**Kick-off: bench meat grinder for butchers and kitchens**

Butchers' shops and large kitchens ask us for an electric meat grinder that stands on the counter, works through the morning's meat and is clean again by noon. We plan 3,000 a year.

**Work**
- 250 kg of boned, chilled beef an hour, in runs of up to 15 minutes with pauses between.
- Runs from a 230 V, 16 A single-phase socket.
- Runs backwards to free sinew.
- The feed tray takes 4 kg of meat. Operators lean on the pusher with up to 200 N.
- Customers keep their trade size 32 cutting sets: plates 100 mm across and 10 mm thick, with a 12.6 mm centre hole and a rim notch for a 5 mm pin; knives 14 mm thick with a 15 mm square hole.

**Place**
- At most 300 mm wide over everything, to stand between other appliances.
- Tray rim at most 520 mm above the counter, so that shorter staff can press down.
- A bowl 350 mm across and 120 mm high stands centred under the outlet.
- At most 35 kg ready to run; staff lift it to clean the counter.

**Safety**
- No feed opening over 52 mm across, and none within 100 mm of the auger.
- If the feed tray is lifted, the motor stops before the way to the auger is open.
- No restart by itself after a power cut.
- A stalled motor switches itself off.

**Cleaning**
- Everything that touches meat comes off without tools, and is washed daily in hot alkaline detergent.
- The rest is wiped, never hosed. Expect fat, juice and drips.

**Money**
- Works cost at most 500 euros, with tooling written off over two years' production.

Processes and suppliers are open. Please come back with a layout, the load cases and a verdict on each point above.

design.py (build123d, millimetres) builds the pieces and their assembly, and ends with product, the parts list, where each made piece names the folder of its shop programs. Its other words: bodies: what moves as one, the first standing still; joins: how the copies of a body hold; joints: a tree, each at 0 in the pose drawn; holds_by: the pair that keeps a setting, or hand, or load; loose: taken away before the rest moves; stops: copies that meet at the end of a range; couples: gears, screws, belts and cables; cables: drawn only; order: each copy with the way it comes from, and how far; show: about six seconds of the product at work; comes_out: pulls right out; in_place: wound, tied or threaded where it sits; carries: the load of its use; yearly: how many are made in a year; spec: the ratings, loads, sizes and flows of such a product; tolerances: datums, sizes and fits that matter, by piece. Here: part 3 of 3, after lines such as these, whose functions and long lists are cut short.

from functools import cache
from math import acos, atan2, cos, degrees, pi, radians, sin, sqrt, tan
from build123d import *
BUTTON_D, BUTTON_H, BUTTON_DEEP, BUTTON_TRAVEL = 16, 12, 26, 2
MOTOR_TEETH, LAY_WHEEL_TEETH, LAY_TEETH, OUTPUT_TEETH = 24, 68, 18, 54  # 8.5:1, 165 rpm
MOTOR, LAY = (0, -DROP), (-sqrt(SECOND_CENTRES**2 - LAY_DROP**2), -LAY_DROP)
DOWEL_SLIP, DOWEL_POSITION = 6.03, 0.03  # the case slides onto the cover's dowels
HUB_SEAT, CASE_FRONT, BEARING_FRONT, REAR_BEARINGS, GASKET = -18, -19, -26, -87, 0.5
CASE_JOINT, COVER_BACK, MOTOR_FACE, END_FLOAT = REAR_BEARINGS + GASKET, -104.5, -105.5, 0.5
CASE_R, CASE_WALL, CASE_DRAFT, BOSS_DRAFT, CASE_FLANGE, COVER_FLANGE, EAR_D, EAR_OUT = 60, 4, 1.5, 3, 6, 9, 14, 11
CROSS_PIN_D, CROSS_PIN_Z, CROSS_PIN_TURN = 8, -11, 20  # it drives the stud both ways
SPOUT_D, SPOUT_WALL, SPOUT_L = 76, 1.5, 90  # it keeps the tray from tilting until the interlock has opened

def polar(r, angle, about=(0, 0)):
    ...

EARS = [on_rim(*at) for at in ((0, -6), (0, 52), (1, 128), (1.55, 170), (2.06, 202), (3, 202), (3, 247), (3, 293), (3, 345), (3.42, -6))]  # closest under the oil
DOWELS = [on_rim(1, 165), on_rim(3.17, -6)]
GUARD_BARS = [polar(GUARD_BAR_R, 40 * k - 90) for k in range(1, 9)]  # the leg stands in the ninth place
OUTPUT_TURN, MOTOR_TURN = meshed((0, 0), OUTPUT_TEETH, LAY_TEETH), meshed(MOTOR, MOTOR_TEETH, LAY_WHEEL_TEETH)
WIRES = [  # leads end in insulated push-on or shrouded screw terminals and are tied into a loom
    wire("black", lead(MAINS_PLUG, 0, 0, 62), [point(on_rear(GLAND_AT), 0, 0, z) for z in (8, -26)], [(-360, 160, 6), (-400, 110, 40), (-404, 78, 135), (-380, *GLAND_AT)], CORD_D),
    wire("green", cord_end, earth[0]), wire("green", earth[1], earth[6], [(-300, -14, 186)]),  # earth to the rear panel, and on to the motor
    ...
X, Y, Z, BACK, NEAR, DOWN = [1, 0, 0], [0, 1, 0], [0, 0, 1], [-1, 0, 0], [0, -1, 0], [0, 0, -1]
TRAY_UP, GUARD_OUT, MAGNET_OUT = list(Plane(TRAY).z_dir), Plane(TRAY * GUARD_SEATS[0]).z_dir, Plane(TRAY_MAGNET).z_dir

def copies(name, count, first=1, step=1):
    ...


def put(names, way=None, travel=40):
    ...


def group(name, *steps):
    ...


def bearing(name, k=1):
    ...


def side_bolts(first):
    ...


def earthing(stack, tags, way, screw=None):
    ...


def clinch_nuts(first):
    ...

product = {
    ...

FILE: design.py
    "stops": [{"joint": "nut", "at": 0, "between": ["Ring nut-1", "Plate-1"]}, {"joint": "lock", "at": 0, "between": ["Lock screw-1", "Head-1"]},
              {"joint": "tray lock", "at": 0, "between": ["Tray screw-1", "Spout-1"]}, {"joint": "push", "at": 0, "between": ["Pusher ram-1", "Guard-1"]}],
    "couples": [{"follows": "lay", "drive": "motor", "ratio": -MOTOR_TEETH / LAY_WHEEL_TEETH, "between": ["Lay wheel-1", "Motor pinion-1"]},
                {"follows": "output", "drive": "lay", "ratio": -LAY_TEETH / OUTPUT_TEETH, "between": ["Output wheel-1", "Lay shaft-1"]},
                {"follows": "auger", "drive": "output", "ratio": 1, "between": ["Auger-1", "Output shaft-1"]}],  # no gear mesh but a square in its socket
    "cables": WIRES,
    "order": [
        put("Base-1"), put("Lap strip-1", Y), put("Lap strip-2", NEAR), put("Earth stud-1", NEAR), *earthing(3, [5], NEAR),

        group("drive",
              put("Gear cover-1"), put(copies("Dowel", 2), X),
              group("motor", put(["Motor-1", "Motor shaft-1", "Motor terminals-1"]), put("Motor seal-1", X, 50), put("Motor O-ring-1", X, 50), put("Motor key-1", (0, *polar(1, MOTOR_TURN)), 10),
                    put("Motor pinion-1", X, 50), put("Pinion washer-1", X), put("Pinion lock washer-1", X), put("Pinion screw-1", X), *earthing(5, [7], Z, "Motor earth screw-1")),
              put("@motor", BACK, 60), put(copies("Motor screw", 4), X),
              group("train",  # the bearings are pressed on by their inner rings, and both shafts go into the cover in mesh
                    group("lay", put("Lay shaft-1"), put("Lay key-1", Y, 10), put("Lay wheel-1", BACK), put("Shim-1", BACK), put(bearing("Lay", 1), BACK), put(bearing("Lay", 2), X)), put("@lay"),
                    group("output", put("Output shaft-1"), put("Output key-1", (0, *polar(1, OUTPUT_TURN)), 10), put("Output wheel-1", BACK, 70), put("Spacer-1", BACK),
                          put(bearing("Rear"), BACK), put(bearing("Front"), X, 60)), put("@output", -Vector(0, *LAY).normalized(), 60)),
              put("@train", X, 50), put("Gasket-1", X, 110), put("Gear case-1", X, 110), put(copies("Case screw", len(EARS)), X, 110),
              group("hub", put("Hub-1"), put("Output seal-1", BACK), put("Hub O-ring-1", BACK), put(copies("Torque pin", 2), X)), put("@hub", X, 50), put(copies("Hub screw", 4), X, 90),
              put("Drain plug-1", DOWN), put("Plug ring-1", BACK), put("Oil plug-1", BACK)),  # 0.9 litres of food-grade gear oil go in before the breather
        put("@drive", Z, 200), put(copies("Motor lock washer", 4), DOWN), put(copies("Motor bolt", 4), DOWN),
        group("front", put("Front panel-1"), put("Front hood-1", X), *clinch_nuts(3)), put("@front", X, 130), put(copies("Panel screw", 4), X), {"put": ["Hub bead-1"], "in_place": "poured"},
        put(copies("Foot", 4), DOWN), put(copies("Foot screw", 4), DOWN), put(copies("Foot nut", 4), Z, 300),
        group("rear", put("Rear panel-1"), put("Rear hood-1", BACK), *clinch_nuts(1), put("Panel seal-1", Z),
              put(["Relay-1", "Relay terminals-1"], X), put([*copies("Relay screw", 2), "Earth screw-1"], BACK), put([*copies("Relay nut", 2), "Earth nut-1"], X), *earthing(1, [1], X), *earthing(2, [2, 3, 4], X),
              put(["Run capacitor-1", "Run capacitor terminals-1"], X), put(["Start capacitor-1", "Start capacitor terminals-1"], X), put(copies("Capacitor nut", 2), BACK),
              put(["Overload breaker-1", "Breaker terminals-1"], X), put("Breaker nut-1", BACK), put("Cable gland-1", BACK), put("Gland nut-1", X)),
        put("@rear", BACK, 130), *side_bolts(1),

        group("cover", put("Cover-1"), put("Earth stud-2", NEAR), *earthing(4, [6], NEAR),
              group("handle", put(copies("Handle insert", 2)), put("Handle-1", Z)), put("@handle", Z), put("Handle strip-1", DOWN), put(copies("Handle screw", 2), DOWN),
              put(["Tray switch-1", "Tray switch terminals-1"], DOWN), put(copies("Tray switch screw", 2), DOWN),
              put(["Switch body-1", "Switch terminals-1"], Y), put("Switch plate-1", NEAR), put(copies("Switch screw", 4), NEAR), put("Switch legend-1", NEAR), put("Switch knob-1", NEAR),
              put(["Button body-1", "Button terminals-1", "Stop button-1"], NEAR), put(["Button body-2", "Button terminals-2", "Start button-1"], NEAR), put(copies("Button nut", 2), Y)),
        put("@cover", Z, 170), *side_bolts(5),
        group("head", put("Head-1"), put("Bush-1", BACK, 50), put("Plate pin-1", X, 25)), put("@head", X), put(["Lock knob-1", "Lock screw-1"], Y),
        group("auger", put("Auger-1"), put("Thrust washer-1", BACK, 90), put("Knife stud-1", X), put("Cross pin-1", (0, *polar(1, OUTPUT_TURN + CROSS_PIN_TURN)), 60)), put("@auger", X, 270),
        put("Knife-1", X), put("Plate-1", X), put("Ring nut-1", X),
        group("tray", put("Tray-1"), put("Spout-1", DOWN), group("bracket", put("Tray bracket-1"), put("Magnet stud-1", -MAGNET_OUT, 7)), put("@bracket", DOWN),
              *[put(name, MAGNET_OUT, 20) for name in ("Tray magnet-1", "Magnet lock washer-1", "Magnet nut-1")], group("guard", put("Guard-1"), put(copies("Guard bar", len(GUARD_BARS)), DOWN)), put("@guard", Z, 80),
              put(copies("Guard lock washer", 2), GUARD_OUT), put(copies("Guard screw", 2), GUARD_OUT), put(copies("Guard nut", 2), -GUARD_OUT, 10)),
        put("@tray", Z, SPOUT_L + 10), put(["Tray knob-1", "Tray screw-1"], BACK, 20),
        group("pusher", put("Pusher ram-1"), put("Pusher grip-1", TRAY_UP)), put("@pusher", TRAY_UP, 200),
        put("Mains plug-1", Z),
    ],
    "show": [
        {"move": {"direction": 60, "push": 110}, "seconds": 1},
        {"move": {"start": BUTTON_TRAVEL}, "seconds": 0.3},
        {"move": {"start": 0, "motor": 8640, "push": 0}, "seconds": 3.6, "steady": True},
        {"move": {"stop": BUTTON_TRAVEL}, "seconds": 0.3},
        {"move": {"stop": 0, "direction": 0}, "seconds": 0.8},
    ],
    "tolerances": {name: {"features": [{"at": [*at, z], "size": "H7", "position": DOWEL_POSITION} for at in DOWELS]}
                   for name, z in (("Gear case", CASE_JOINT + CASE_FLANGE / 2), ("Gear cover", REAR_BEARINGS - COVER_FLANGE / 2))},
    "carries": [{"on": ["Tray-1"], "newtons": 50}],
    "spec": {
        "volts": 230, "watts": 1500,
        "work": [{"drive": "motor", "by": "motor", "out": "auger", "newtons": 75000, "rated": 10230}],
        "loads": [{"joint": "auger", "newton_metres": 85}, {"on": "Handle-1", "newtons": 380, "way": Z}, {"on": "Guard-1", "newtons": 200, "way": DOWN}],
    },
}
